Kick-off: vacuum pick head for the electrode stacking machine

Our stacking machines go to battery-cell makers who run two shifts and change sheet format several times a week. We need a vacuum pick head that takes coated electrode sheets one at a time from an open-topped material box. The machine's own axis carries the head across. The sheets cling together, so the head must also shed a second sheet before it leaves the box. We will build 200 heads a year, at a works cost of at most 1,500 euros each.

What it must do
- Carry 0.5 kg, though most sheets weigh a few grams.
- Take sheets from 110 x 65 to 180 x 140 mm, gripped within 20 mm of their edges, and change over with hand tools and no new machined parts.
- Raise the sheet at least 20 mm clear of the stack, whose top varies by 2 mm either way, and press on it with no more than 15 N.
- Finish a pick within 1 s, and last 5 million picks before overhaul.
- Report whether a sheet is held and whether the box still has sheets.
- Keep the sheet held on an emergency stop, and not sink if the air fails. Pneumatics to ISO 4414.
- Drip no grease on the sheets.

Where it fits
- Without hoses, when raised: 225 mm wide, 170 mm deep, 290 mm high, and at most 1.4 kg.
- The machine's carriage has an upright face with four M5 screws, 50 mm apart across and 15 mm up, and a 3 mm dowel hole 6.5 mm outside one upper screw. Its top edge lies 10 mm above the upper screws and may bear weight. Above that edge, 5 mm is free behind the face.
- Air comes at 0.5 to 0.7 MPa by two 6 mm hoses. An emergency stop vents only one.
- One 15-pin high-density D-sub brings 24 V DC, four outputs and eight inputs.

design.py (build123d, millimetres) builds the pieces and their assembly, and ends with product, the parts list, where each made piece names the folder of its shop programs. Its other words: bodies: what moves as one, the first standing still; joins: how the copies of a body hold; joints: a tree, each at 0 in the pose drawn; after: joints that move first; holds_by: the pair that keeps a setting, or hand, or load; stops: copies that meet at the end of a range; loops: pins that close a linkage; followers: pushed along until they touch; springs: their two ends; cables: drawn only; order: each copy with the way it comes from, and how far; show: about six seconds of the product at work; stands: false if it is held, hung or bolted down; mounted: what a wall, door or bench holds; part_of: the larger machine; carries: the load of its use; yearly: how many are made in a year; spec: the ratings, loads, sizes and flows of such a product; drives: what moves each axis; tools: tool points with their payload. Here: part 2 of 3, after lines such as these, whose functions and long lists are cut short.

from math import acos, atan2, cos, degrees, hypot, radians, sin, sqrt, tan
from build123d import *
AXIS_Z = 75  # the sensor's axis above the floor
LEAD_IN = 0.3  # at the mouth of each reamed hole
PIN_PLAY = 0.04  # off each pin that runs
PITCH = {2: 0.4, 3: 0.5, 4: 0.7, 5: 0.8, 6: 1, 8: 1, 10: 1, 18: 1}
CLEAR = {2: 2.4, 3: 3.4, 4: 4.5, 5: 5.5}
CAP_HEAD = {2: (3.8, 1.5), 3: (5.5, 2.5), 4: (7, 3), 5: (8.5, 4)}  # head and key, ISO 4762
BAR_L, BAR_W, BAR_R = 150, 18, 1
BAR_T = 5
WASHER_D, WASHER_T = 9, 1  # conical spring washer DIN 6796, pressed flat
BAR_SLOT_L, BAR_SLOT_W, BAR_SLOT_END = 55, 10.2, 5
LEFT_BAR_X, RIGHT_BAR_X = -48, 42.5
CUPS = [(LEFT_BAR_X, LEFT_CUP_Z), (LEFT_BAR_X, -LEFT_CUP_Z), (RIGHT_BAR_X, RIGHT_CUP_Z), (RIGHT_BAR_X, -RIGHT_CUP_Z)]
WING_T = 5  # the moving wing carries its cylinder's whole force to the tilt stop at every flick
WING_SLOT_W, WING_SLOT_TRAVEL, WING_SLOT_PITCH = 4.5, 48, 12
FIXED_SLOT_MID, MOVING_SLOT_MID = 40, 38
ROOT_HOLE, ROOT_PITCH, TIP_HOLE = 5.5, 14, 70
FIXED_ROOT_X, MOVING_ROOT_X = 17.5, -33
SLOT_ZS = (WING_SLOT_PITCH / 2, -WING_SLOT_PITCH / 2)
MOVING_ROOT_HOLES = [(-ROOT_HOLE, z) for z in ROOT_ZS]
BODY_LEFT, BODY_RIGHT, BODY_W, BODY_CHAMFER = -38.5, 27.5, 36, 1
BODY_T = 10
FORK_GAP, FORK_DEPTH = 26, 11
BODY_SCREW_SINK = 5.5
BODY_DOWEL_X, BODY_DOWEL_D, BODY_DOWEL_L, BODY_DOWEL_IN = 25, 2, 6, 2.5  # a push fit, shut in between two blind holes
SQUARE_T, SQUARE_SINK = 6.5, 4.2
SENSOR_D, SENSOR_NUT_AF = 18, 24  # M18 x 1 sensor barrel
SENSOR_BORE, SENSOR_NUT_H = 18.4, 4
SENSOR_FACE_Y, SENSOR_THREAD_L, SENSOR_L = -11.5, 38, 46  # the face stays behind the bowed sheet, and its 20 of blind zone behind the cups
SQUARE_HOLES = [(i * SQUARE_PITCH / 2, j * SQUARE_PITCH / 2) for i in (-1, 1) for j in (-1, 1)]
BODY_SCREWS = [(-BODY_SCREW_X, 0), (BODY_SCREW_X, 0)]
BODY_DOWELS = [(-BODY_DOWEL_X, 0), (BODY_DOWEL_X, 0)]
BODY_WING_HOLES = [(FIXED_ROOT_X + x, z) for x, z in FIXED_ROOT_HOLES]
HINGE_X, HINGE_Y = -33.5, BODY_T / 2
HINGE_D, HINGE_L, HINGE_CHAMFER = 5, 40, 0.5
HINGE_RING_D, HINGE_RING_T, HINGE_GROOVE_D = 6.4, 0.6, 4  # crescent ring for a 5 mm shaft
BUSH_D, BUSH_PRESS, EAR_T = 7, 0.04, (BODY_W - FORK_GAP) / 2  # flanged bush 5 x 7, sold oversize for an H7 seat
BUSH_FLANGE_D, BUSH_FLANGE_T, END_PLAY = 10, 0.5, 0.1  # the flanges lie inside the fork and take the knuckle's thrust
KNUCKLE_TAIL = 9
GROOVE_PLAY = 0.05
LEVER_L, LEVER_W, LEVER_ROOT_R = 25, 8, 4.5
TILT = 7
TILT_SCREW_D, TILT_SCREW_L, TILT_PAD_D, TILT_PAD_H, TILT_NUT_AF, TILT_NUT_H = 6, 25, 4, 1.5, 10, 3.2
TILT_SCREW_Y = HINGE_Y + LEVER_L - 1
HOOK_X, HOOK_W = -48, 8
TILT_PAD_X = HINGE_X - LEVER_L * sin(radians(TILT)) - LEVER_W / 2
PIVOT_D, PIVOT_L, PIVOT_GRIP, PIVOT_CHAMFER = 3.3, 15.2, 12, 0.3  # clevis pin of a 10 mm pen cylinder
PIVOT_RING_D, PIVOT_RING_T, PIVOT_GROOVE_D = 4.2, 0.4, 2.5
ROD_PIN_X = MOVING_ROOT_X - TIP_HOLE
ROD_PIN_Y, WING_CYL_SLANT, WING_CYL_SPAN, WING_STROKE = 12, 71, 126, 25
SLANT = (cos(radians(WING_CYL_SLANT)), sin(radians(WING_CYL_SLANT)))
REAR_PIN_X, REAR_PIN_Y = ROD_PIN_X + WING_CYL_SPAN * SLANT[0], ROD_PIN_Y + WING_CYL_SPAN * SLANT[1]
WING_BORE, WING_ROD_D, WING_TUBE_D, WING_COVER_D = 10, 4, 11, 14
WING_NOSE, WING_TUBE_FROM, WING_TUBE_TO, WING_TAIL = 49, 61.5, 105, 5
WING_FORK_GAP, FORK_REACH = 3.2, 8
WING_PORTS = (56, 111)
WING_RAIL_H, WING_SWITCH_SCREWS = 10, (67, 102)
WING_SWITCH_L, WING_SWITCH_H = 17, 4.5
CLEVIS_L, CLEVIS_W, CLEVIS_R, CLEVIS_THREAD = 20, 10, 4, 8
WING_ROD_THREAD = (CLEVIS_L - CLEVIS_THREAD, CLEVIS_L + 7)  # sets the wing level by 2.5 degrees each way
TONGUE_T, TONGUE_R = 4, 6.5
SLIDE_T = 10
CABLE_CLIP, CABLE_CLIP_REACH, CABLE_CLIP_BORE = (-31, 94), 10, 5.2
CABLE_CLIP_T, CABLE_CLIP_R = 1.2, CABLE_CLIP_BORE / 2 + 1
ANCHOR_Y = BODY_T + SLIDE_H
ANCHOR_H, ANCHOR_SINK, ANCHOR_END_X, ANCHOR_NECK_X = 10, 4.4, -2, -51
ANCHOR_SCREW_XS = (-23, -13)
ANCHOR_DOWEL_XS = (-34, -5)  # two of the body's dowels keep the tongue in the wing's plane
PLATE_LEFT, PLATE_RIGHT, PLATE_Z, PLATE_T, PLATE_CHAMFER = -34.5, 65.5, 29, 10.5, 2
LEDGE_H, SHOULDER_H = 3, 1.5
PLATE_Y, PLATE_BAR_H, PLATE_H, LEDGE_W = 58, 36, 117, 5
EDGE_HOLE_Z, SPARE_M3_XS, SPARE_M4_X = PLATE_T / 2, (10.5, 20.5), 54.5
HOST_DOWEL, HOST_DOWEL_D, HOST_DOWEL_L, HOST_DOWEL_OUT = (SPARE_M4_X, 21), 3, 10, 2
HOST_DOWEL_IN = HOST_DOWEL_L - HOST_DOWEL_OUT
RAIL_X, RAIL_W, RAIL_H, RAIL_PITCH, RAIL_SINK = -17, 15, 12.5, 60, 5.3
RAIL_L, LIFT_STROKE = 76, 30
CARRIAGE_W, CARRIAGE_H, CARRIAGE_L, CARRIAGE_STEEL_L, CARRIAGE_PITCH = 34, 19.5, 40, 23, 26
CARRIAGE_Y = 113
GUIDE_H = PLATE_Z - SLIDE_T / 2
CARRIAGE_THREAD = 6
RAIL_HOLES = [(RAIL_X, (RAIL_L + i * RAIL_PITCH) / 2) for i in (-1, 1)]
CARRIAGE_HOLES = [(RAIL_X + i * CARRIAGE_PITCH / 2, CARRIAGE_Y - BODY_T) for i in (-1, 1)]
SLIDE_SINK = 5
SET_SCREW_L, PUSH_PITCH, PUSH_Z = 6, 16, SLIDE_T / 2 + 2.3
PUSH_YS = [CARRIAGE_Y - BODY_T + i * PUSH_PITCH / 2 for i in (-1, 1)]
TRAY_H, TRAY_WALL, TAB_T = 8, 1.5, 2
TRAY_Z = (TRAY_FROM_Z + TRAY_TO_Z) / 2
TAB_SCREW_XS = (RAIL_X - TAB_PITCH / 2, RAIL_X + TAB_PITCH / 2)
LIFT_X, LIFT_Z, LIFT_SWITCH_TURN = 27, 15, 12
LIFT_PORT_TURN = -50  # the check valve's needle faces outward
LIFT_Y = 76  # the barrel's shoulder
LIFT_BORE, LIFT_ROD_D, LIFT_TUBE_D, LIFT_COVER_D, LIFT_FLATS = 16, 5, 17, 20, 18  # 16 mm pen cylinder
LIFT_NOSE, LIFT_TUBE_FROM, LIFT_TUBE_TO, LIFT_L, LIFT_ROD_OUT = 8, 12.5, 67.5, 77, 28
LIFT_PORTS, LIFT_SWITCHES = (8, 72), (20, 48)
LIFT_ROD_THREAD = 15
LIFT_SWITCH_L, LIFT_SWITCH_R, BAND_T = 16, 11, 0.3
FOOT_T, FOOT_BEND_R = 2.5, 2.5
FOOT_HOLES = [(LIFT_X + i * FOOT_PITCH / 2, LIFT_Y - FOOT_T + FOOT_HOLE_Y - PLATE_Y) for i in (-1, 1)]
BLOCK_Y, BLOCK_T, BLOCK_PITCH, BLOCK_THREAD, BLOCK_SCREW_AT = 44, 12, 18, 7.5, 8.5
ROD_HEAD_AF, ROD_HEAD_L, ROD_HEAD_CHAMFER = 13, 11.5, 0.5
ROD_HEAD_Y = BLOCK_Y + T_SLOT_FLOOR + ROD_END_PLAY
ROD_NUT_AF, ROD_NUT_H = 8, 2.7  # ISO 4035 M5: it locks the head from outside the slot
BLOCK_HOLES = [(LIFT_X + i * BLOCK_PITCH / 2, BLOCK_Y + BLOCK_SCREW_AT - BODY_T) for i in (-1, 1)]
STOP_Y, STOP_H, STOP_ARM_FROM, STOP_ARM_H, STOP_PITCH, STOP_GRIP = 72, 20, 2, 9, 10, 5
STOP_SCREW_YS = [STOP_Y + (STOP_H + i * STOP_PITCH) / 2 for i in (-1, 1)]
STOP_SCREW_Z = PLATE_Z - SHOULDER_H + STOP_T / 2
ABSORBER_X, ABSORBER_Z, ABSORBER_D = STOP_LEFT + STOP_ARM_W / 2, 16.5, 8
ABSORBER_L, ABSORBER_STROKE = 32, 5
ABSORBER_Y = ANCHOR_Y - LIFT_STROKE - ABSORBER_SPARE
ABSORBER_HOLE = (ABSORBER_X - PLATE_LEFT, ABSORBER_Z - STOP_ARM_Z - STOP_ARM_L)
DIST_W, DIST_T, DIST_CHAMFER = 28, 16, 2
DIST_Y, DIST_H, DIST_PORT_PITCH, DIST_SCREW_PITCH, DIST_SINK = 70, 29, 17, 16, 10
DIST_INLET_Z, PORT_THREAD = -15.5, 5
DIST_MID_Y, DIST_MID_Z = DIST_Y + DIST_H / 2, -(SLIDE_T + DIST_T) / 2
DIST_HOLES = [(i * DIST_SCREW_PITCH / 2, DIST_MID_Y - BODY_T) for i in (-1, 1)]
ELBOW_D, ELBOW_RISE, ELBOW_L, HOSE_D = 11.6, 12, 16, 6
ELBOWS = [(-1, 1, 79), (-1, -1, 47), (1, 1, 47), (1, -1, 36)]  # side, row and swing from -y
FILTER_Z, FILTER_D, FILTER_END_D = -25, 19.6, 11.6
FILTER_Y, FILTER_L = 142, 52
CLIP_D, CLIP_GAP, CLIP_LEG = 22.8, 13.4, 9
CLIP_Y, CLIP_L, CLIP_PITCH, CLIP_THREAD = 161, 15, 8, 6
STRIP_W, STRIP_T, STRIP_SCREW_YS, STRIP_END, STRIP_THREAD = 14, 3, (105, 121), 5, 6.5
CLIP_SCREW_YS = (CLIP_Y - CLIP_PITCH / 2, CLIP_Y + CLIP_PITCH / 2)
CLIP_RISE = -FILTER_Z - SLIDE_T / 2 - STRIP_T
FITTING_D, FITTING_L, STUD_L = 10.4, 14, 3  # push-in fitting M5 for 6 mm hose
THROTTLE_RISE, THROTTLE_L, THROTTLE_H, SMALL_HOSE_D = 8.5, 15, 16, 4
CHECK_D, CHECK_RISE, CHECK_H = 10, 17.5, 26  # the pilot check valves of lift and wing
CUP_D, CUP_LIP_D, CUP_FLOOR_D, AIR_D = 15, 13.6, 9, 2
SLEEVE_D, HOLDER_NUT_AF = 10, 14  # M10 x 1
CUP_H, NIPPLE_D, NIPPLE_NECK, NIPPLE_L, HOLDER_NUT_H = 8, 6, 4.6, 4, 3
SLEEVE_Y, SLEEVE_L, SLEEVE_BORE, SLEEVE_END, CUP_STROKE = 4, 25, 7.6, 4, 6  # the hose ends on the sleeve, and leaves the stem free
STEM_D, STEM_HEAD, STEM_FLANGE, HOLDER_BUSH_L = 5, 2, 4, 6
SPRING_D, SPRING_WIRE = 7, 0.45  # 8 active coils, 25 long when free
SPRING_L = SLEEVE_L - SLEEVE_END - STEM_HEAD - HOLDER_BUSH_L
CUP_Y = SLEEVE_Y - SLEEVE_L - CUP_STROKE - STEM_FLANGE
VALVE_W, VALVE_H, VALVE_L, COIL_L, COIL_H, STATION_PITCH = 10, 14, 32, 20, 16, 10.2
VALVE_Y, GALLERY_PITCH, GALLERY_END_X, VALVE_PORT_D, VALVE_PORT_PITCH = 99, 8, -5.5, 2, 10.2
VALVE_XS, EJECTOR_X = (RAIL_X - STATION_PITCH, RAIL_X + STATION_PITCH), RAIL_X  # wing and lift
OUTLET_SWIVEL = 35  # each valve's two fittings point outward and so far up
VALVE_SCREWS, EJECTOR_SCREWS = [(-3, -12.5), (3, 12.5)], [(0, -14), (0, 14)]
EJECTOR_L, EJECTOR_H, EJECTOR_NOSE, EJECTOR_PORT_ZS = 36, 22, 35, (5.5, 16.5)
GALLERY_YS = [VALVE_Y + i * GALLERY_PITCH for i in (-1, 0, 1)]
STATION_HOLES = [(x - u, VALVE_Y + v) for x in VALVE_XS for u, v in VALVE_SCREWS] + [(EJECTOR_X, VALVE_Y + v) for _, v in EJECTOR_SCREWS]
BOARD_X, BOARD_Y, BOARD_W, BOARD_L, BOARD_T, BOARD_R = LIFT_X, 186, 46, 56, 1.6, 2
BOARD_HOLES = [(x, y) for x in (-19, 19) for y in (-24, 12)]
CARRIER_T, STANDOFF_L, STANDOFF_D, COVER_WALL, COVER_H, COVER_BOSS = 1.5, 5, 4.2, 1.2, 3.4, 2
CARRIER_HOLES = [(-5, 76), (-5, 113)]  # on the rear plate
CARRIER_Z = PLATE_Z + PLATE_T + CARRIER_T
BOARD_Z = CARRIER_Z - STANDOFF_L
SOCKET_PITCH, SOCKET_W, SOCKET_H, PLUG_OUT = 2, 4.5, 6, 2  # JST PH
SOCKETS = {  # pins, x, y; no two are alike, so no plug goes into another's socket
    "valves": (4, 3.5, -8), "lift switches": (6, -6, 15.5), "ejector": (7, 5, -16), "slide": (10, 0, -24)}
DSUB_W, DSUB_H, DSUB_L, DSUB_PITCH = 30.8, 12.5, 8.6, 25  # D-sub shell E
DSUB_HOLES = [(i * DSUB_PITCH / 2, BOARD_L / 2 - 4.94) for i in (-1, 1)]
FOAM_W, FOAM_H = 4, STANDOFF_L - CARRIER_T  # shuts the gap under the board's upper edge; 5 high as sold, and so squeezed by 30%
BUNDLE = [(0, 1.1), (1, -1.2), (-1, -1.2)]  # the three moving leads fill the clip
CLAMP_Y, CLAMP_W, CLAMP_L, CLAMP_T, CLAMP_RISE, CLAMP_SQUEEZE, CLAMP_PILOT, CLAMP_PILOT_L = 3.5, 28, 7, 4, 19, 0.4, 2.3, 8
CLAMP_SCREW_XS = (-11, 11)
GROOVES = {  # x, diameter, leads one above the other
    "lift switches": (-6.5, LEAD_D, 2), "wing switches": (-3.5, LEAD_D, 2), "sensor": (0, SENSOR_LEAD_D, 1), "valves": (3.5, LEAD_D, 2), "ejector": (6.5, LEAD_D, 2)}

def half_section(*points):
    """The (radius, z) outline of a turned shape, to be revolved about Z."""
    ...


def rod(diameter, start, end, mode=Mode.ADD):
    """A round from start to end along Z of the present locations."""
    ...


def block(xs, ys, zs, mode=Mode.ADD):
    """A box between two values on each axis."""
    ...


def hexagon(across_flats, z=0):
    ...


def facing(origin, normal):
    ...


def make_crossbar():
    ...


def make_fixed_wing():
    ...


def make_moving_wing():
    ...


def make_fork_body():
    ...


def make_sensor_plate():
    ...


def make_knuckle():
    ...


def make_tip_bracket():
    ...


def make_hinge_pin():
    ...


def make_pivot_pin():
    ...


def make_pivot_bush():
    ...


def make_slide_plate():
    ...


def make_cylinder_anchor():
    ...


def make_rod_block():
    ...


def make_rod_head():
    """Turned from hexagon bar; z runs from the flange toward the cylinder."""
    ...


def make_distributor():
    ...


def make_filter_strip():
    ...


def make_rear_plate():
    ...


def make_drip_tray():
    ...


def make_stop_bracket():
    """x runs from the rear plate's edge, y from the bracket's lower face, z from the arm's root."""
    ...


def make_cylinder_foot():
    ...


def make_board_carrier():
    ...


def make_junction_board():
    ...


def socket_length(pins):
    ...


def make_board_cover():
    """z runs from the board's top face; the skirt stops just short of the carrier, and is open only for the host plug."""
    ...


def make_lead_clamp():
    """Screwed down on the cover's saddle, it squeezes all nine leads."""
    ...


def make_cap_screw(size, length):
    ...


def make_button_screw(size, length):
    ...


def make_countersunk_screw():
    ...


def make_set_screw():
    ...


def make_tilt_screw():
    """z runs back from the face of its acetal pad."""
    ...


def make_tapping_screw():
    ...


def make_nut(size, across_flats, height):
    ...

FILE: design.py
def make_ring(bore, outside, length):
    """A washer, bush, standoff, or a spring at its fitted length."""
    with BuildPart() as ring:
        rod(outside, 0, length)
        Hole(bore / 2)
    return ring.part


def make_hinge_bush():
    """z runs from the flange's seat into the ear."""
    with BuildPart() as bush:
        rod(BUSH_D + BUSH_PRESS, 0, EAR_T)
        chamfer(bush.edges().group_by(Axis.Z)[-1], LEAD_IN)
        rod(BUSH_FLANGE_D, -BUSH_FLANGE_T, 0)
        Hole(HINGE_D / 2)
    return bush.part


def make_foam_strip():
    with BuildPart() as strip:
        block((BOARD_R - BOARD_W / 2, BOARD_W / 2 - BOARD_R), (-FOAM_W, 0), (0, FOAM_H))
    return strip.part


def make_dowel(diameter, length):
    with BuildPart() as dowel:
        rod(diameter, 0, length)
        chamfer(dowel.edges().filter_by(GeomType.CIRCLE), diameter / 10)
    return dowel.part


def make_retaining_ring(groove, outside, thickness):
    with BuildPart() as ring:
        rod(outside, 0, thickness)
        Hole(groove / 2)
        block((0, outside), (-0.45 * groove, 0.45 * groove), (0, thickness), Mode.SUBTRACT)
    return ring.part


def nipple(z):
    """The barb that the cup is pushed over."""
    neck, barb, tip = NIPPLE_NECK / 2, z + NIPPLE_L / 2, z + NIPPLE_L
    return half_section((0, z), (neck, z), (neck, barb), (NIPPLE_D / 2, barb), (neck - 0.2, tip), (0, tip))


def make_cup():
    """z runs from the neck to the lip."""
    floor = CUP_H - 2.5
    with BuildPart() as cup:
        revolve(half_section((AIR_D / 2, 0), (CUP_FLOOR_D / 2, 0), (CUP_FLOOR_D / 2, floor - 1.5), (CUP_D / 2, CUP_H - 0.6), (CUP_LIP_D / 2, CUP_H),
                             (CUP_FLOOR_D / 2, floor), (AIR_D / 2, floor)))
        revolve(nipple(0), mode=Mode.SUBTRACT)
    return cup.part


def make_holder_sleeve():
    """This and the holder's other parts run from the sleeve's rear end toward the cup."""
    with BuildPart() as sleeve:
        rod(SLEEVE_D, 0, SLEEVE_L)
        chamfer(sleeve.edges().filter_by(GeomType.CIRCLE), 0.4)
        rod(SLEEVE_BORE, SLEEVE_END, SLEEVE_L, Mode.SUBTRACT)
        Hole(5 / 2)
    return sleeve.part


def make_holder_stem():
    """Its head rests on the bush, which carries the seal."""
    flange, seat = SLEEVE_L + CUP_STROKE, SLEEVE_L - HOLDER_BUSH_L
    with BuildPart() as stem:
        rod(SLEEVE_BORE - 0.1, seat - STEM_HEAD, seat)
        rod(STEM_D - PIN_PLAY, seat, flange)
        rod(CUP_FLOOR_D, flange, flange + STEM_FLANGE)
        revolve(nipple(flange + STEM_FLANGE))
        Hole(AIR_D / 2)
    return stem.part


def push_in(length, hose):
    """The groove behind the release ring and the bore for the hose, at the end of a socket along Z."""
    rod(FITTING_D + 2, length - 2, length - 1.2, Mode.SUBTRACT)
    rod(hose + 1.5, length - 2, length - 1.2)
    rod(hose, length, length - 10, Mode.SUBTRACT)


def make_straight_fitting():
    with BuildPart() as fitting:
        rod(5, -STUD_L, 0)
        extrude(hexagon(9), 3)
        rod(FITTING_D, 3, FITTING_L)
        push_in(FITTING_L, HOSE_D)
        Hole(2.5 / 2)
    return fitting.part


def make_elbow():
    """The stud points to -z and the socket to +x."""
    socket = Plane(origin=(0, 0, ELBOW_RISE), x_dir=(0, 0, 1), z_dir=(1, 0, 0))
    with BuildPart() as elbow:
        with BuildSketch(Plane.XZ) as section:
            with Locations((-ELBOW_D / 2, ELBOW_RISE)):
                Rectangle(ELBOW_L + ELBOW_D / 2, ELBOW_D / 2, align=Align.MIN)
            fillet(section.vertices().group_by(Axis.X)[0].sort_by(Axis.Y)[-1], 4)
        revolve(axis=Axis(socket.origin, socket.z_dir))
        with Locations(socket.location):
            push_in(ELBOW_L, HOSE_D)
        rod(5, -STUD_L, 0)
        extrude(hexagon(8), 3)
        rod(7.6, 3, ELBOW_RISE)
        rod(2.5, -STUD_L, ELBOW_RISE + 2, Mode.SUBTRACT)
        with Locations(socket.location):
            rod(3, 0, ELBOW_L, Mode.SUBTRACT)
    return elbow.part


def swivel_body(diameter, height, *sockets):
    """An M5 stud toward -z under a body with sockets for 4 mm hose, each at its rise and toward +x (1) or -x (-1)."""
    mouths = [Plane(origin=(0, 0, rise), x_dir=(0, 0, 1), z_dir=(way, 0, 0)).location for rise, way in sockets]
    with Locations(*mouths):
        rod(7.6, 0, THROTTLE_L)
        push_in(THROTTLE_L, SMALL_HOSE_D)
    rod(5, -STUD_L, 0)
    rod(7, 0, 3)
    rod(diameter, 3, height)
    extrude(hexagon(6, height), 2)
    rod(2, -STUD_L, THROTTLE_RISE + 1, Mode.SUBTRACT)
    with Locations(*mouths):
        rod(1.5, 0, THROTTLE_L, Mode.SUBTRACT)


def make_throttle():
    with BuildPart() as throttle:
        swivel_body(8, THROTTLE_H - 3, (THROTTLE_RISE, 1))
        rod(3.5, THROTTLE_H - 3, THROTTLE_H)
    return throttle.part


def make_valve_elbow():
    with BuildPart() as elbow:
        swivel_body(8, THROTTLE_H - 3, (THROTTLE_RISE, 1))
    return elbow.part


def make_pilot_tee():
    with BuildPart() as tee:
        swivel_body(8, THROTTLE_H - 3, (THROTTLE_RISE, 1), (THROTTLE_RISE, -1))
    return tee.part


def make_check_valve():
    """The pilot's socket lies next to the stud, and the supply's beyond it."""
    with BuildPart() as check:
        swivel_body(CHECK_D, CHECK_H - 4, (THROTTLE_RISE, 1), (CHECK_RISE, 1))
        rod(3.5, CHECK_H - 4, CHECK_H)
    return check.part


def make_silencer():
    with BuildPart() as silencer:
        rod(5, 0, 7)
        chamfer(silencer.edges().group_by(Axis.Z)[-1], 1)
        rod(3, -STUD_L, 0)
        rod(1.6, -STUD_L, 5, Mode.SUBTRACT)
    return silencer.part


def make_filter():
    end, body = FILTER_END_D / 2, FILTER_D / 2
    with BuildPart() as vacuum_filter:
        revolve(half_section((0, 0), (end, 0), (end, 6), (body, 11), (body, FILTER_L - 11), (end, FILTER_L - 6), (end, FILTER_L), (0, FILTER_L)))
        rod(HOSE_D, 0, 10, Mode.SUBTRACT)
        rod(HOSE_D, FILTER_L - 10, FILTER_L, Mode.SUBTRACT)
        rod(FILTER_D - 4, 13, FILTER_L - 13, Mode.SUBTRACT)
        Hole(4 / 2)
    return vacuum_filter.part


def make_filter_clip():
    """About the filter's axis; the foot lies toward +y."""
    with BuildPart() as clip:
        with BuildSketch():
            Circle(CLIP_D / 2)
            Rectangle(FILTER_D, CLIP_LEG, align=(Align.CENTER, Align.MAX))
            Rectangle(9, CLIP_RISE, align=(Align.CENTER, Align.MIN))
            Circle(FILTER_D / 2, mode=Mode.SUBTRACT)
            Rectangle(CLIP_GAP, CLIP_D, align=(Align.CENTER, Align.MAX), mode=Mode.SUBTRACT)
            with Locations((0, -CLIP_LEG)):
                Rectangle(CLIP_D, CLIP_D, align=(Align.CENTER, Align.MAX), mode=Mode.SUBTRACT)
        extrude(amount=CLIP_L / 2, both=True)
        with Locations(*[facing((0, CLIP_RISE, y - CLIP_Y), (0, 1, 0)) for y in CLIP_SCREW_YS]):
            Hole(3 / 2, CLIP_THREAD)
    return clip.part


def make_cable_clip():
    """About its screw; the loop lies toward +x."""
    with BuildPart() as clip:
        block((-4, CABLE_CLIP_REACH), (-3.5, 3.5), (0, CABLE_CLIP_T))
        with Locations(facing((CABLE_CLIP_REACH, 0, CABLE_CLIP_R), (0, 1, 0))):
            rod(2 * CABLE_CLIP_R - 0.1, -3.5, 3.5)
            Hole(CABLE_CLIP_BORE / 2)
        Hole(CLEAR[3] / 2)
    return clip.part


def make_sheet_sensor():
    """z runs back from the face."""
    with BuildPart() as sensor:
        rod(SENSOR_D, 0, SENSOR_THREAD_L)
        chamfer(sensor.edges().filter_by(GeomType.CIRCLE), 1)
        rod(SENSOR_D - 3, SENSOR_THREAD_L, SENSOR_THREAD_L + 4)
        rod(6, SENSOR_THREAD_L, SENSOR_L)
    return sensor.part


def cylinder_ports(face, places, bore_from, bore_to):
    """Two M5 ports in +x, each with its passage to one end of the bore."""
    for place, end in zip(places, (bore_from, bore_to)):
        with Locations(facing((face, 0, place), (1, 0, 0))):
            rod(5, 0, -STUD_L - 0.6, Mode.SUBTRACT)
        with Locations((face - STUD_L + 0.3, 0)):
            rod(1.2, place, end, Mode.SUBTRACT)


def make_wing_cylinder():
    """z runs from the rod pin to the rear pin; the ports lie toward +x and the switch rail toward -x."""
    tail, flat = WING_CYL_SPAN + WING_TAIL, PIVOT_GRIP / 2
    with BuildPart() as barrel:
        rod(WING_COVER_D, WING_NOSE, WING_TUBE_FROM)
        rod(WING_COVER_D, WING_TUBE_TO, tail)
        chamfer(barrel.edges().filter_by(GeomType.CIRCLE), 0.7)
        block((-WING_COVER_D, flat), (-flat, flat), (0, tail), Mode.INTERSECT)
        rod(8, WING_NOSE - 1.5, WING_NOSE)
        rod(WING_TUBE_D, WING_TUBE_FROM, WING_TUBE_TO)
        block((-WING_RAIL_H, 0), (-2.5, 2.5), (WING_TUBE_FROM, WING_TUBE_TO))
        rod(WING_BORE, WING_TUBE_FROM, WING_TUBE_TO, Mode.SUBTRACT)
        rod(WING_ROD_D, 0, WING_TUBE_FROM, Mode.SUBTRACT)
        cylinder_ports(flat, WING_PORTS, WING_TUBE_FROM, WING_TUBE_TO)
        block((-WING_COVER_D, WING_COVER_D), (-WING_FORK_GAP / 2, WING_FORK_GAP / 2), (WING_CYL_SPAN - FORK_REACH, tail), Mode.SUBTRACT)
        with Locations(facing((0, 0, WING_CYL_SPAN), (0, 1, 0))):
            Hole(PIVOT_D / 2)
        with Locations(*[facing((-WING_RAIL_H, 0, z), (-1, 0, 0)) for z in WING_SWITCH_SCREWS]):
            Hole(2 / 2, 4.2)
    return barrel.part


def piston(bore, start, end):
    """A piston with grooves for its seal and its magnet."""
    rod(bore - 0.1, start, end)
    for z in (start + 3, end - 6):
        rod(bore, z, z + 2, Mode.SUBTRACT)
        rod(bore - 3, z, z + 2)


def make_wing_rod():
    """Drawn in: the rear cover is the stop that keeps the wing level."""
    with BuildPart() as piston_rod:
        piston(WING_BORE, WING_TUBE_FROM + WING_STROKE, WING_TUBE_TO)
        rod(WING_ROD_D - PIN_PLAY, WING_ROD_THREAD[1], WING_TUBE_TO)
        rod(WING_ROD_D, *WING_ROD_THREAD)
    return piston_rod.part


def make_rod_clevis():
    xs = (-CLEVIS_R, CLEVIS_R)
    with BuildPart() as clevis:
        with BuildSketch(Plane.XZ):
            Circle(CLEVIS_R)
            Rectangle(2 * CLEVIS_R, FORK_REACH, align=(Align.CENTER, Align.MIN))
        extrude(amount=PIVOT_GRIP / 2, both=True)
        block(xs, (-CLEVIS_W / 2, CLEVIS_W / 2), (FORK_REACH, CLEVIS_L))
        block(xs, (-TONGUE_T / 2 - 0.05, TONGUE_T / 2 + 0.05), (-CLEVIS_R, FORK_REACH), Mode.SUBTRACT)
        rod(WING_ROD_D, FORK_REACH, CLEVIS_L, Mode.SUBTRACT)
        with Locations(facing((0, 0, 0), (0, 1, 0))):
            Hole(PIVOT_D / 2)
    return clevis.part


def make_wing_switch():
    """About its screw; the body lies toward +x and its lead leaves toward +z."""
    with BuildPart() as switch:
        block((-2.5, WING_SWITCH_L), (-2.5, 2.5), (0, 1.5))
        block((2.5, WING_SWITCH_L), (-2.5, 2.5), (0, WING_SWITCH_H))
        Hole(CLEAR[2] / 2)
    return switch.part


def make_lift_cylinder():
    """z runs back from the shoulder at the nose; the ports lie toward +x."""
    flat = LIFT_FLATS / 2
    with BuildPart() as barrel:
        rod(LIFT_COVER_D, 0, LIFT_TUBE_FROM)
        rod(LIFT_COVER_D, LIFT_TUBE_TO, LIFT_L)
        chamfer(barrel.edges().filter_by(GeomType.CIRCLE), 0.7)
        block((-flat, flat), (-flat, flat), (0, LIFT_L), Mode.INTERSECT)
        rod(SLEEVE_D, -LIFT_NOSE, 0)
        rod(LIFT_TUBE_D, LIFT_TUBE_FROM, LIFT_TUBE_TO)
        rod(LIFT_BORE, LIFT_TUBE_FROM, LIFT_TUBE_TO, Mode.SUBTRACT)
        rod(LIFT_ROD_D, -LIFT_NOSE, LIFT_TUBE_FROM, Mode.SUBTRACT)
        cylinder_ports(flat, LIFT_PORTS, LIFT_TUBE_FROM, LIFT_TUBE_TO)
    return barrel.part


def make_lift_rod():
    with BuildPart() as piston_rod:
        piston(LIFT_BORE, LIFT_TUBE_FROM + LIFT_STROKE, LIFT_TUBE_TO)
        rod(LIFT_ROD_D - PIN_PLAY, LIFT_ROD_THREAD - LIFT_ROD_OUT, LIFT_TUBE_TO)
        rod(LIFT_ROD_D, -LIFT_ROD_OUT, LIFT_ROD_THREAD - LIFT_ROD_OUT)
    return piston_rod.part


def make_switch_band():
    """A thin band round the tube, drawn tight into the switch's holder toward -x."""
    with BuildPart() as band:
        rod(LIFT_TUBE_D + 2 * BAND_T, -2.5, 2.5)
        Hole(LIFT_TUBE_D / 2)
    return band.part


def make_lift_switch():
    """The switch in its holder, with the screws that draw the band and pinch the switch; it lies toward -x."""
    with BuildPart() as switch:
        block((-13, -6), (-6, 3), (-3, 3))
        block((-LIFT_SWITCH_R - 1.5, 1.5 - LIFT_SWITCH_R), (-2, 2), (-3, LIFT_SWITCH_L - 3))
        for y, head, top in ((0, 3, 14.6), (-4.5, 2.5, 14.2)):
            with Locations(facing((0, y, 0), (-1, 0, 0))):
                rod(head, 13, top)
        Hole(LIFT_TUBE_D / 2)
        rod(LIFT_TUBE_D + 2 * BAND_T, -2.5, 2.5, Mode.SUBTRACT)
    return switch.part


def rail_section(play=0):
    half = RAIL_W / 2 + play
    side = [(half, 0), (half, 3), (half - 2, 5 - play), (half - 2, 7.5 - play), (half, 9.5 - play), (half, RAIL_H - 1 + play), (half - 1, RAIL_H + play)]
    with BuildSketch(Plane.XZ) as section:
        Polygon(*side, *[(-x, z) for x, z in reversed(side)], align=None)
    return section.sketch


def make_rail():
    with BuildPart() as rail:
        extrude(rail_section(), RAIL_L, dir=(0, 1, 0))
        with Locations(*[(0, y, RAIL_H) for _, y in RAIL_HOLES]):
            CounterBoreHole(CLEAR[4] / 2, 7.5 / 2, RAIL_SINK)
    return rail.part


def make_carriage():
    """z runs from the rail's base; the balls inside are left out."""
    low, half = GUIDE_H - CARRIAGE_H, CARRIAGE_W / 2
    with BuildPart() as carriage:
        block((-half, half), (-CARRIAGE_STEEL_L / 2, CARRIAGE_STEEL_L / 2), (low, GUIDE_H))
        block((0.2 - half, half - 0.2), (1 - CARRIAGE_L / 2, CARRIAGE_L / 2 - 1), (low, GUIDE_H - 0.5))  # return caps and seals
        with BuildSketch(Plane.XZ):
            with Locations((-half, low), (half, low)):
                RegularPolygon(1.5, 4)
        extrude(amount=CARRIAGE_L, both=True, mode=Mode.SUBTRACT)
        with Locations(*[facing((x, 0, 10), (0, 1, 0)) for x in (-14, 14)]):
            rod(4, -CARRIAGE_L / 2, CARRIAGE_L / 2)
        with Locations(facing((0, 0, GUIDE_H - 5.5), (0, 1, 0))):  # grease nipple
            rod(5, 0, CARRIAGE_L / 2 + 4)
        extrude(rail_section(0.05), CARRIAGE_L, both=True, mode=Mode.SUBTRACT)
        with Locations(*[(x - RAIL_X, 0, GUIDE_H) for x, _ in CARRIAGE_HOLES]):
            Hole(4 / 2, CARRIAGE_THREAD)
    return carriage.part


def make_absorber():
    """z runs from the face that the plunger stands out of."""
    with BuildPart() as absorber:
        rod(ABSORBER_D, -ABSORBER_L, 0)
        chamfer(absorber.edges().filter_by(GeomType.CIRCLE), 0.5)
        rod(2.5, -8, 0, Mode.SUBTRACT)
        rod(5, -8, -11 - ABSORBER_STROKE, Mode.SUBTRACT)
    return absorber.part


def make_absorber_plunger():
    with BuildPart() as plunger:
        rod(2.5 - PIN_PLAY, -8, ABSORBER_STROKE)
        rod(4.9, -11, -8)
    return plunger.part


def make_valve():
    """z runs from the gasket face; the coil lies toward +y, and ports 2 and 4 are M5 on top."""
    half = VALVE_W / 2
    with BuildPart() as valve:
        block((-half, half), (-VALVE_L / 2, VALVE_L / 2), (0, VALVE_H))
        block((0.2 - half, half - 0.2), (VALVE_L / 2, VALVE_L / 2 + COIL_L), (1, COIL_H))
        with Locations((0, -VALVE_PORT_PITCH / 2), (0, VALVE_PORT_PITCH / 2)):
            rod(5, VALVE_H - STUD_L - 1, VALVE_H, Mode.SUBTRACT)
        with Locations(*[(0, y - VALVE_Y) for y in GALLERY_YS]):
            rod(VALVE_PORT_D, 0, 4, Mode.SUBTRACT)
        with Locations(*VALVE_SCREWS):
            Hole(2.2 / 2)
    return valve.part


def make_ejector():
    """z runs from its seat; the air and vacuum sockets point to +y."""
    half = VALVE_W / 2
    with BuildPart() as ejector:
        block((-half, half), (-EJECTOR_L / 2, EJECTOR_L / 2), (0, VALVE_H))
        for ys in ((-11, -0.2), (0.2, 11)):  # supply and blow-off valves
            block((-half, half), ys, (VALVE_H, EJECTOR_H + 4))
        block((-half, half), (EJECTOR_L / 2, EJECTOR_NOSE - 3), (0, EJECTOR_H + 4))  # nozzle, silencer and switch
        with Locations(*[facing((0, 0, z), (0, 1, 0)) for z in EJECTOR_PORT_ZS]):
            rod(VALVE_W - 0.4, EJECTOR_NOSE - 3, EJECTOR_NOSE)
            rod(HOSE_D, EJECTOR_NOSE - 10, EJECTOR_NOSE, Mode.SUBTRACT)
        with Locations(*EJECTOR_SCREWS):
            Hole(2.2 / 2)
    return ejector.part


def make_socket(pins):
    half = socket_length(pins) / 2
    with BuildPart() as socket:
        block((-half, half), (-SOCKET_W / 2, SOCKET_W / 2), (0, SOCKET_H))
        block((0.5 - half, half - 0.5), (0.5 - SOCKET_W / 2, SOCKET_W / 2 - 0.5), (1.5, SOCKET_H), Mode.SUBTRACT)
        block((-1, 1), (0, SOCKET_W), (1.5, SOCKET_H), Mode.SUBTRACT)  # keyway
    return socket.part


def make_plug(pins):
    half = socket_length(pins) / 2
    with BuildPart() as plug:
        block((0.48 - half, half - 0.48), (0.48 - SOCKET_W / 2, SOCKET_W / 2 - 0.48), (1.5, SOCKET_H))  # a friction fit
        block((-0.9, 0.9), (0, SOCKET_W / 2), (1.5, SOCKET_H))  # key
        block((-half, half), (-SOCKET_W / 2, SOCKET_W / 2), (SOCKET_H, SOCKET_H + PLUG_OUT))
    return plug.part


def make_host_plug():
    """It stands on z = 0 with its flange at y = 0 and its shell toward +y."""
    mouth = Plane(origin=(0, 0, DSUB_H / 2), x_dir=(1, 0, 0), z_dir=(0, 1, 0))
    with BuildPart() as plug:
        block((-DSUB_W / 2, DSUB_W / 2), (-DSUB_L, 0), (0, DSUB_H))
        with BuildSketch(mouth) as shell:
            Trapezoid(17.8, 9.2, 80)
            fillet(shell.vertices(), 2.5)
            offset(amount=-0.5, mode=Mode.SUBTRACT)
            with Locations(*[(x, 0) for x, _ in DSUB_HOLES]):
                RegularPolygon(2.6, 6)
                Circle(1.4, mode=Mode.SUBTRACT)
        extrude(amount=6)
    return plug.part


# ---------------------------------------------------------------- places


def at(x, y, z):
    return [x, y, z + AXIS_Z]


def place(x, y, z, z_dir=(0, 0, 1), x_dir=(1, 0, 0)):
    return Plane(origin=at(x, y, z), x_dir=x_dir, z_dir=z_dir).location


def front(x, y, z):
    """The piece's z points to the work."""
    return place(x, y, z, (0, -1, 0))


def back(x, y, z):
    return place(x, y, z, (0, 1, 0))


def under(x, y, z):
    """The piece's z points away from the rear plate."""
    return place(x, y, z, (0, 0, -1), (-1, 0, 0))


def left(x, y, z):
    return place(x, y, z, (-1, 0, 0), (0, 1, 0))


def elbow_place(side, row, swing):
    return place(side * DIST_W / 2, DIST_MID_Y + row * DIST_PORT_PITCH / 2, DIST_MID_Z, (side, 0, 0), (0, -cos(radians(swing)), -sin(radians(swing))))


def on_side(x, z, way):
    """On the +x side of a cylinder, with the piece's x along (1) or against (-1) the cylinder's z."""
    return Plane(origin=(x, 0, z), x_dir=(0, 0, way), z_dir=(1, 0, 0)).location


WING_CYL = place(ROD_PIN_X, ROD_PIN_Y, 0, (*SLANT, 0), (-SLANT[1], SLANT[0], 0))
LIFT_CYL, LIFT_BANDS = (place(LIFT_X, LIFT_Y, LIFT_Z, (0, 1, 0), (cos(radians(turn)), 0, sin(radians(turn)))) for turn in (LIFT_PORT_TURN, LIFT_SWITCH_TURN + 180))
BOARD = under(BOARD_X, BOARD_Y, BOARD_Z)
CHECK_VALVE, PILOT_TEE = (LIFT_CYL * on_side(LIFT_FLATS / 2, z, 1) for z in LIFT_PORTS)
WING_SWITCHES = [WING_CYL * Rot(0, 0, 180) * on_side(WING_RAIL_H, z, way) for z, way in zip(WING_SWITCH_SCREWS, (1, -1))]
VALVES = [under(x, PLATE_Y + VALVE_Y, PLATE_Z) for x in VALVE_XS]
ROD_OUTLETS, CAP_OUTLETS = ([spot * Pos(0, side * VALVE_PORT_PITCH / 2, VALVE_H) * Rot(0, 0, turn)
                             for spot, turn in zip(VALVES, (OUTLET_SWIVEL, 180 - OUTLET_SWIVEL))] for side in (-1, 1))
WING_CHECK_VALVE, WING_PILOT_TEE = (WING_CYL * on_side(PIVOT_GRIP / 2, z, 1) for z in WING_PORTS)
EJECTOR = under(EJECTOR_X, PLATE_Y + VALVE_Y, PLATE_Z)
CLAMP = BOARD * Pos(0, CLAMP_Y, BOARD_T + CLAMP_RISE)
PIVOTS = [(ROD_PIN_X, ROD_PIN_Y), (REAR_PIN_X, REAR_PIN_Y)]
CABLE_CLIP_PLACE = under(CABLE_CLIP[0], BODY_T + CABLE_CLIP[1], -SLIDE_T / 2)
BAR_Y = -WING_T - BAR_T
SOCKET_PLACES = {pins: BOARD * Pos(x, y, BOARD_T) for pins, x, y in SOCKETS.values()}


if __name__ == "__main__":
    m4x10, m4x12, m4x16, m3x12 = (make_cap_screw(*size) for size in ((4, 10), (4, 12), (4, 16), (3, 12)))
    m5x12, m3x8, m2x20, m2x5 = (make_cap_screw(*size) for size in ((5, 12), (3, 8), (2, 20), (2, 5)))
    button_m4, button_m3, countersunk = make_button_screw(4, 10), make_button_screw(3, 8), make_countersunk_screw()
    crossbar, pivot_pin, cup, elbow, throttle, valve = make_crossbar(), make_pivot_pin(), make_cup(), make_elbow(), make_throttle(), make_valve()
    sleeve, stem, fitting, valve_elbow = make_holder_sleeve(), make_holder_stem(), make_straight_fitting(), make_valve_elbow()
    holder_bush, spring = make_ring(STEM_D, SLEEVE_BORE, HOLDER_BUSH_L), make_ring(SPRING_D - 2 * SPRING_WIRE, SPRING_D, SPRING_L)
    nut_m10, sensor_nut = make_nut(SLEEVE_D, HOLDER_NUT_AF, HOLDER_NUT_H), make_nut(SENSOR_D, SENSOR_NUT_AF, SENSOR_NUT_H)
    bush, pivot_bush, washer = make_hinge_bush(), make_pivot_bush(), make_ring(4.3, WASHER_D, WASHER_T)
    hinge_ring, pivot_ring = make_retaining_ring(HINGE_GROOVE_D, HINGE_RING_D, HINGE_RING_T), make_retaining_ring(PIVOT_GROOVE_D, PIVOT_RING_D, PIVOT_RING_T)
    body_dowel, standoff, silencer = make_dowel(BODY_DOWEL_D, BODY_DOWEL_L), make_ring(3, STANDOFF_D, STANDOFF_L), make_silencer()
    wing_switch, lift_switch, band = make_wing_switch(), make_lift_switch(), make_switch_band()
    set_screw, tapping_screw = make_set_screw(), make_tapping_screw()
    check_valve, pilot_tee = make_check_valve(), make_pilot_tee()
    assembly = Compound(children=[
        place(0, PLATE_Y, PLATE_Z) * make_rear_plate(),  # Rear plate-1
        place(HOST_DOWEL[0], PLATE_Y + HOST_DOWEL[1], PLATE_Z + PLATE_T - HOST_DOWEL_IN) * make_dowel(HOST_DOWEL_D, HOST_DOWEL_L),  # Host dowel-1

        under(RAIL_X, PLATE_Y, PLATE_Z) * make_rail(),  # Rail-1
        *[under(x, PLATE_Y + y, PLATE_Z - RAIL_H + RAIL_SINK) * m4x16 for x, y in RAIL_HOLES],  # Rail screw
        under(RAIL_X, CARRIAGE_Y, PLATE_Z) * make_carriage(),  # Carriage-1
        front(RAIL_X, PLATE_Y, TRAY_Z) * make_drip_tray(),  # Drip tray-1
        *[front(x, PLATE_Y - TAB_T, PLATE_Z + EDGE_HOLE_Z) * button_m4 for x in TAB_SCREW_XS],  # Tray screw
        place(PLATE_LEFT, STOP_Y, PLATE_Z - SHOULDER_H) * make_stop_bracket(),  # Stop bracket-1
        *[left(PLATE_LEFT - STOP_GRIP, y, STOP_SCREW_Z) * m4x12 for y in STOP_SCREW_YS],  # Stop screw
        back(ABSORBER_X, ABSORBER_Y, ABSORBER_Z) * make_absorber(),  # Absorber-1
        back(ABSORBER_X, ABSORBER_Y, ABSORBER_Z) * make_absorber_plunger(),  # Absorber plunger-1
        back(ABSORBER_X, STOP_Y + STOP_ARM_FROM + STOP_ARM_H, ABSORBER_Z) * make_nut(ABSORBER_D, 12, 3),  # Absorber nut-1
        under(LIFT_X, LIFT_Y - FOOT_T, PLATE_Z) * make_cylinder_foot(),  # Cylinder foot-1
        *[under(x, PLATE_Y + y, PLATE_Z - FOOT_T) * button_m4 for x, y in FOOT_HOLES],  # Foot screw
        LIFT_CYL * make_lift_cylinder(),  # Lift cylinder-1
        LIFT_CYL * make_lift_rod(),  # Lift rod-1
        front(LIFT_X, LIFT_Y - FOOT_T, LIFT_Z) * nut_m10,  # Nose nut-1
        *[LIFT_BANDS * Pos(0, 0, z) * lift_switch for z in LIFT_SWITCHES],  # Lift switch
        *[LIFT_BANDS * Pos(0, 0, z) * band for z in LIFT_SWITCHES],  # Switch band
        front(LIFT_X, BLOCK_Y, LIFT_Z) * make_rod_block(),  # Rod block-1
        back(LIFT_X, ROD_HEAD_Y, LIFT_Z) * make_rod_head(),  # Rod head-1
        back(LIFT_X, ROD_HEAD_Y + ROD_HEAD_L, LIFT_Z) * make_nut(LIFT_ROD_D, ROD_NUT_AF, ROD_NUT_H),  # Lift rod nut-1
        *[spot * check_valve for spot in (CHECK_VALVE, WING_CHECK_VALVE)],  # Check valve
        *[spot * pilot_tee for spot in (PILOT_TEE, WING_PILOT_TEE)],  # Pilot tee
        *[spot * valve for spot in VALVES],  # Valve
        *[spot * valve_elbow for spot in CAP_OUTLETS],  # Valve elbow
        EJECTOR * make_ejector(),  # Ejector-1
        *[under(x, PLATE_Y + y, PLATE_Z - VALVE_H) * m2x20 for x, y in STATION_HOLES],  # Valve screw
        left(PLATE_LEFT, PLATE_Y + VALVE_Y, PLATE_Z + EDGE_HOLE_Z) * fitting,  # Air inlet-1
        *[left(PLATE_LEFT, PLATE_Y + y, PLATE_Z + EDGE_HOLE_Z) * silencer for y in GALLERY_YS[::2]],  # Silencer
        under(BOARD_X, BOARD_Y, CARRIER_Z) * make_board_carrier(),  # Board carrier-1
        *[place(x, PLATE_Y + y, CARRIER_Z) * button_m3 for x, y in CARRIER_HOLES],  # Carrier screw
        *[BOARD * Pos(x, y, -STANDOFF_L) * standoff for x, y in BOARD_HOLES],  # Standoff
        BOARD * make_junction_board(),  # Junction board-1
        BOARD * Pos(0, BOARD_L / 2, BOARD_T) * make_host_plug(),  # Host plug-1
        BOARD * Pos(0, BOARD_L / 2, CARRIER_T - STANDOFF_L) * make_foam_strip(),  # Foam strip-1
        SOCKET_PLACES[4] * make_socket(4),  # Socket 4-1
        SOCKET_PLACES[6] * make_socket(6),  # Socket 6-1
        SOCKET_PLACES[7] * make_socket(7),  # Socket 7-1
        SOCKET_PLACES[10] * make_socket(10),  # Socket 10-1
        SOCKET_PLACES[4] * make_plug(4),  # Plug 4-1
        SOCKET_PLACES[6] * make_plug(6),  # Plug 6-1
        SOCKET_PLACES[7] * make_plug(7),  # Plug 7-1
        SOCKET_PLACES[10] * make_plug(10),  # Plug 10-1
        BOARD * Pos(0, 0, BOARD_T) * make_board_cover(),  # Board cover-1
        *[BOARD * Pos(x, y, BOARD_T + COVER_BOSS) * m3x8 for x, y in BOARD_HOLES],  # Cover screw
        CLAMP * make_lead_clamp(),  # Lead clamp-1
        *[CLAMP * Pos(x, 0, CLAMP_T) * tapping_screw for x in CLAMP_SCREW_XS],  # Clamp screw
        place(0, BODY_T, 0) * make_slide_plate(),  # Slide plate-1
        *[under(x, BODY_T + y, SLIDE_SINK - SLIDE_T / 2) * m4x10 for x, y in CARRIAGE_HOLES],  # Carriage screw
        *[place(RAIL_X + CARRIAGE_W / 2 + SET_SCREW_L, BODY_T + y, PUSH_Z, (1, 0, 0), (0, 1, 0)) * set_screw for y in PUSH_YS],  # Push screw
        left(TILT_PAD_X, TILT_SCREW_Y, 0) * make_tilt_screw(),  # Tilt screw-1
        left(HOOK_X - HOOK_W, TILT_SCREW_Y, 0) * make_nut(TILT_SCREW_D, TILT_NUT_AF, TILT_NUT_H),  # Tilt nut-1
        *[under(x, BODY_T + y, -SLIDE_T / 2) * m4x16 for x, y in BLOCK_HOLES],  # Block screw
        front(0, 0, 0) * make_fork_body(),  # Fork body-1
        *[back(x, BODY_T - BODY_DOWEL_IN, z) * body_dowel for x, z in BODY_DOWELS],  # Body dowel
        *[front(x, BODY_SCREW_SINK, z) * m5x12 for x, z in BODY_SCREWS],  # Body screw
        front(0, 0, 0) * make_sensor_plate(),  # Sensor plate-1
        *[front(x, SQUARE_SINK - SQUARE_T, z) * m4x10 for x, z in SQUARE_HOLES],  # Plate screw
        back(0, SENSOR_FACE_Y, 0) * make_sheet_sensor(),  # Sheet sensor-1
        *[front(0, y, 0) * Rot(0, 0, 30) * sensor_nut for y in (-SQUARE_T, BODY_T + SENSOR_NUT_H)],  # Sensor nut
        front(FIXED_ROOT_X, 0, 0) * make_fixed_wing(),  # Fixed wing-1
        *[front(x, -WING_T, z) * m4x12 for x, z in BODY_WING_HOLES],  # Root screw
        *[place(HINGE_X, HINGE_Y, side * FORK_GAP / 2, (0, 0, side)) * bush for side in (1, -1)],  # Hinge bush
        place(HINGE_X, HINGE_Y, 0) * make_knuckle(),  # Knuckle-1
        place(HINGE_X, HINGE_Y, 0) * make_hinge_pin(),  # Hinge pin-1
        *[place(HINGE_X, HINGE_Y, 0, (0, 0, side), (0, 1, 0)) * Pos(0, 0, BODY_W / 2 + GROOVE_PLAY) * hinge_ring for side in (1, -1)],  # Hinge ring
        left(HINGE_X - (HINGE_D - PIN_PLAY) / 2 - SET_SCREW_L, HINGE_Y, 0) * set_screw,  # Set screw-1
        front(MOVING_ROOT_X, 0, 0) * make_moving_wing(),  # Moving wing-1
        *[front(MOVING_ROOT_X + x, 0.02 - WING_T, z) * countersunk for x, z in MOVING_ROOT_HOLES],  # Knuckle screw
        place(ROD_PIN_X, 0, 0) * make_tip_bracket(),  # Tip bracket-1
        *[front(ROD_PIN_X, -WING_T, z) * m4x12 for z in SLOT_ZS],  # Tip screw
        front(REAR_PIN_X, ANCHOR_Y, 0) * make_cylinder_anchor(),  # Cylinder anchor-1
        *[back(x, ANCHOR_Y + ANCHOR_H - ANCHOR_SINK, 0) * m4x12 for x in ANCHOR_SCREW_XS],  # Anchor screw
        *[front(x, ANCHOR_Y + BODY_DOWEL_IN, 0) * body_dowel for x in ANCHOR_DOWEL_XS],  # Anchor dowel
        WING_CYL * make_wing_cylinder(),  # Wing cylinder-1
        WING_CYL * make_wing_rod(),  # Wing rod-1
        WING_CYL * make_rod_clevis(),  # Rod clevis-1
        WING_CYL * Pos(0, 0, CLEVIS_L) * make_nut(4, 7, 2.2),  # Wing rod nut-1
        *[place(x, y, 0) * pivot_pin for x, y in PIVOTS],  # Pivot pin
        *[place(x, y, 0) * pivot_bush for x, y in PIVOTS],  # Pivot bush
        *[place(x, y, 0, (0, 0, side)) * Pos(0, 0, PIVOT_GRIP / 2 + GROOVE_PLAY) * pivot_ring for x, y in PIVOTS for side in (1, -1)],  # Pivot ring
        *[spot * wing_switch for spot in WING_SWITCHES],  # Wing switch
        *[spot * Pos(0, 0, 1.5) * m2x5 for spot in WING_SWITCHES],  # Switch screw
        *[spot * throttle for spot in ROD_OUTLETS],  # Throttle
        *[front(x, -WING_T, 0) * crossbar for x in (LEFT_BAR_X, RIGHT_BAR_X)],  # Crossbar
        *[back(x, 0, z) * washer for x in (LEFT_BAR_X, RIGHT_BAR_X) for z in SLOT_ZS],  # Bar washer
        *[back(x, WASHER_T, z) * m4x12 for x in (LEFT_BAR_X, RIGHT_BAR_X) for z in SLOT_ZS],  # Bar screw
        *[front(x, SLEEVE_Y, z) * sleeve for x, z in CUPS],  # Holder sleeve
        *[back(x, SLEEVE_Y - SLEEVE_L, z) * holder_bush for x, z in CUPS],  # Holder bush
        *[front(x, SLEEVE_Y - SLEEVE_END, z) * spring for x, z in CUPS],  # Holder spring
        *[front(x, SLEEVE_Y, z) * stem for x, z in CUPS],  # Holder stem
        *[front(x, BAR_Y, z) * nut_m10 for x, z in CUPS],  # Front nut
        *[back(x, -WING_T, z) * nut_m10 for x, z in CUPS],  # Rear nut
        *[back(x, SLEEVE_Y, z) * fitting for x, z in CUPS],  # Holder fitting
        *[front(x, CUP_Y, z) * cup for x, z in CUPS],  # Cup
        place(0, DIST_MID_Y, DIST_MID_Z) * make_distributor(),  # Distributor-1
        *[under(x, DIST_MID_Y, DIST_MID_Z - DIST_T / 2 + DIST_SINK) * m3x12 for x, _ in DIST_HOLES],  # Distributor screw
        *[elbow_place(*row) * elbow for row in ELBOWS],  # Elbow
        back(0, DIST_Y + DIST_H, DIST_INLET_Z) * fitting,  # Vacuum inlet-1
        under(0, STRIP_SCREW_YS[0], -SLIDE_T / 2) * make_filter_strip(),  # Filter strip-1
        *[under(0, y, -SLIDE_T / 2 - STRIP_T) * button_m3 for y in STRIP_SCREW_YS],  # Strip screw
        front(0, CLIP_Y, FILTER_Z) * make_filter_clip(),  # Filter clip-1
        *[place(0, y, -SLIDE_T / 2) * button_m3 for y in CLIP_SCREW_YS],  # Clip screw
        back(0, FILTER_Y, FILTER_Z) * make_filter(),  # Filter-1
        CABLE_CLIP_PLACE * make_cable_clip(),  # Cable clip-1
        CABLE_CLIP_PLACE * Pos(0, 0, CABLE_CLIP_T) * button_m3,  # Cable clip screw-1
    ])


# ---------------------------------------------------------------- the product


def made(folder, material="aluminium 6061-T6", finish="anodised aluminium"):
    return {"folder": folder, "material": material, "finish": finish}


def bought(name, material, grams, *threads, finish=None, **more):
    return {"bought": name, "material": material, "finish": finish or material, "grams": grams, **({"threads": list(threads)} if threads else {}), **more}


def standard(name):
    return {"bought": name, "finish": "stainless steel"}


def thread(male, size, start, end):
    start, end = ([0, 0, p] if isinstance(p, (int, float)) else list(p) for p in (start, end))
    return {"male": male, "d": size, "pitch": PITCH[size], "from": start, "to": end}


def ports(face, places):
    return [thread(False, 5, (face, 0, z), (face - STUD_L - 0.6, 0, z)) for z in places]


def copies(name, *numbers):
    """Name-1 to Name-n for one number, or the copies of the numbers in a tuple."""
    return [f"{name}-{n}" for n in (numbers[0] if isinstance(numbers[0], tuple) else range(1, numbers[0] + 1))]


def put(names, way=None, travel=30, **more):
    return {"put": [names] if isinstance(names, str) else names, **({"from": list(way), "travel": travel} if way else {}), **more}


def way_of(spot, local=(0, 0, 1)):
    return [round(v, 6) for v in (spot * Pos(*local)).position - spot.position]


def leaves(body, spot, point, way):
    return [body, list((spot * Pos(*point)).position), way_of(spot, way)]


def via(body, point, way):
    return [body, at(*point), list(way)]


def from_elbow(n):
    return leaves("slide", elbow_place(*ELBOWS[n - 1]), (ELBOW_L, 0, ELBOW_RISE), RIGHT)


def to_cup(n):
    x, z = CUPS[n - 1]
    return via(f"holder {n}", (x, SLEEVE_Y + FITTING_L, z), FRONT)


def out_of(body, fitting, side=1):
    return leaves(body, fitting, (side * THROTTLE_L, 0, THROTTLE_RISE), (side, 0, 0))


def into(body, fitting, rise=THROTTLE_RISE):
    return leaves(body, fitting, (THROTTLE_L, 0, rise), LEFT)


def from_coil(n):
    return leaves("frame", VALVES[n - 1], (0, VALVE_L / 2 + COIL_L - 5, COIL_H), OVER)


def from_wing_switch(n):
    return leaves("barrel", WING_SWITCHES[n - 1], (WING_SWITCH_L / 2, 0, WING_SWITCH_H), OVER)


def from_lift_switch(n):
    return leaves("frame", LIFT_BANDS, (-LIFT_SWITCH_R, 0, LIFT_SWITCHES[n - 1] + LIFT_SWITCH_L - 3), OVER)


def in_clip(k):
    return [leaves("slide", CABLE_CLIP_PLACE, (CABLE_CLIP_REACH + BUNDLE[k][0], y, CABLE_CLIP_R + BUNDLE[k][1]), BACK) for y in (-3.5, 3.5)]


def hose(diameter, *through):
    return {"d": diameter, "finish": "clear", "through": list(through)}


def lead(socket, groove, layer, *through):
    """On through its groove in the clamp, where layer 0 lies under the bar, and round a quarter turn into its plug."""
    (x, diameter, count), y = GROOVES[groove], SOCKETS[socket][2]
    way = 1 if y > CLAMP_Y else -1
    z, end = BOARD_T + CLAMP_RISE + CLAMP_SQUEEZE / 2 - (layer + 0.5) * diameter, y + way * ((count - 1) / 2 - layer) * diameter
    top = BOARD_T + SOCKET_H + PLUG_OUT
    turn = way * max(CLAMP_L / 2, way * (end - CLAMP_Y) - (z - top))
    return {"d": diameter, "finish": "grey plastic", "through": [
        *through, *[leaves("frame", BOARD, (x, CLAMP_Y + v, z), (0, way, 0)) for v in (-way * CLAMP_L / 2, turn)], leaves("frame", BOARD, (x, end, top), UNDER)]}


FRONT, BACK, LEFT, RIGHT, UNDER, OVER = (0, -1, 0), (0, 1, 0), (-1, 0, 0), (1, 0, 0), (0, 0, -1), (0, 0, 1)
STAINLESS, GREY = "stainless steel 304", "#b4b4ac plastic"
HOLDER = "sprung cup holder M10 x 1, stroke 6, 2 to 3 N, sealed stem, M5 port in the sleeve"
WING_UNIT = "double-acting pneumatic cylinder, bore 10, stroke 25, long rod, rear clevis, magnet, 0.7 MPa"
LIFT_UNIT = "double-acting pneumatic cylinder, bore 16, stroke 30, rubber bumpers for 0.09 J, magnet, 0.7 MPa"
ABSORBER = "shock absorber M8 x 1, stroke 5, 1 J"
STUD = thread(True, 5, 0, -STUD_L)
CUP_NUMBERS = range(1, len(CUPS) + 1)
SOCKET_COPIES, PLUG_COPIES = ([f"{name} {pins}-1" for pins in SOCKET_PLACES] for name in ("Socket", "Plug"))

# With the tilt stop backed off, the wing tips until the cylinder has run its stroke out.
ARM, STRUT = hypot(ROD_PIN_X - HINGE_X, ROD_PIN_Y - HINGE_Y), hypot(REAR_PIN_X - HINGE_X, REAR_PIN_Y - HINGE_Y)
SPANS = (WING_CYL_SPAN, WING_CYL_SPAN + WING_STROKE)
LEVEL, TILTED = (degrees(acos((ARM**2 + STRUT**2 - span**2) / (2 * ARM * STRUT))) for span in SPANS)
BARREL_LEVEL, BARREL_TILTED = (degrees(acos((span**2 + STRUT**2 - ARM**2) / (2 * span * STRUT))) for span in SPANS)
WING_SWING, BARREL_SWING = round(TILTED - LEVEL, 2), round(BARREL_LEVEL - BARREL_TILTED, 2)
TILT_RANGE = [round(360 * LEVER_L * (sin(radians(angle)) - sin(radians(TILT))) / PITCH[TILT_SCREW_D], 1) for angle in (0, WING_SWING + 0.5)]
BACKED_OFF = {"tilt stop": TILT_RANGE[1]}
CUP_TRAVEL = (BAR_SLOT_L - SLEEVE_D) / 2
HEAD_R = CAP_HEAD[4][0] / 2
SCREW_PLAY = (WING_SLOT_W - 4) / 2
LEFT_BAR_RANGE = [ROD_PIN_X + HEAD_R + BAR_W / 2 - LEFT_BAR_X, HINGE_X - KNUCKLE_TAIL - WASHER_D / 2 - LEFT_BAR_X]
RIGHT_BAR_RANGE = [FIXED_ROOT_X + ROOT_HOLE + HEAD_R + BAR_W / 2 - RIGHT_BAR_X, FIXED_ROOT_X + FIXED_SLOT_MID + WING_SLOT_TRAVEL / 2 + SCREW_PLAY - RIGHT_BAR_X]

product = {
    "name": "Vacuum pick head for a material box",
    "yearly": 200,
    "part_of": "electrode stacking machine",
    "stands": False,
    "mounted": ["Rear plate-1"],
    "pieces": {
        "Rear plate": made("rear_plate"),
        "Drip tray": made("drip_tray"),
        "Stop bracket": {**made("stop_bracket"), "threads": [
            thread(False, ABSORBER_D, *[(ABSORBER_HOLE[0], y, ABSORBER_HOLE[1]) for y in (STOP_ARM_FROM, STOP_ARM_FROM + STOP_ARM_H)])]},
        "Cylinder foot": made("cylinder_foot", STAINLESS, "stainless steel"),
        "Rod block": made("rod_block"),
        "Rod head": {**made("rod_head", "stainless steel 303", "stainless steel"), "threads": [thread(False, LIFT_ROD_D, ROD_HEAD_L, 0)]},
        "Board carrier": made("board_carrier"),
        "Junction board": made("junction_board", "FR4", "green plastic"),
        "Board cover": made("board_cover", "PA12", GREY),
        "Lead clamp": made("lead_clamp", "PA12", GREY),
        "Slide plate": made("slide_plate"),
        "Fork body": made("fork_body"),
        "Sensor plate": made("sensor_plate"),
        "Fixed wing": made("fixed_wing"),
        "Knuckle": made("knuckle"),
        "Hinge pin": made("hinge_pin", "stainless steel 420", "stainless steel"),
        "Moving wing": made("moving_wing"),
        "Tip bracket": made("tip_bracket"),
        "Cylinder anchor": made("cylinder_anchor"),
        "Pivot pin": made("pivot_pin", "stainless steel 420", "stainless steel"),
        "Pivot bush": made("pivot_bush", "acetal (POM)", "#55554f plastic"),
        "Crossbar": made("crossbar"),
        "Distributor": made("distributor"),
        "Filter strip": made("filter_strip"),
        "Rail": bought("profile guide rail, size 15, low, 76 long", "bearing steel 100Cr6", 91, finish="steel"),
        "Carriage": bought("ball carriage for a size 15 profile guide, short, sealed, 9 kN", "bearing steel 100Cr6", 80,
                           *[thread(False, 4, (x - RAIL_X, 0, GUIDE_H), (x - RAIL_X, 0, GUIDE_H - CARRIAGE_THREAD)) for x, _ in CARRIAGE_HOLES], finish="steel"),
        "Lift cylinder": bought(LIFT_UNIT, STAINLESS, 42, thread(True, 10, 0, -LIFT_NOSE), *ports(LIFT_FLATS / 2, LIFT_PORTS)),
        "Lift rod": bought(LIFT_UNIT, STAINLESS, 18, thread(True, 5, LIFT_ROD_THREAD - LIFT_ROD_OUT, -LIFT_ROD_OUT)),
        "Wing cylinder": bought(WING_UNIT, STAINLESS, 22, *ports(PIVOT_GRIP / 2, WING_PORTS),
                                *[thread(False, 2, (-WING_RAIL_H, 0, z), (4.2 - WING_RAIL_H, 0, z)) for z in WING_SWITCH_SCREWS]),
        "Wing rod": bought(WING_UNIT, STAINLESS, 8, thread(True, 4, *WING_ROD_THREAD[::-1])),
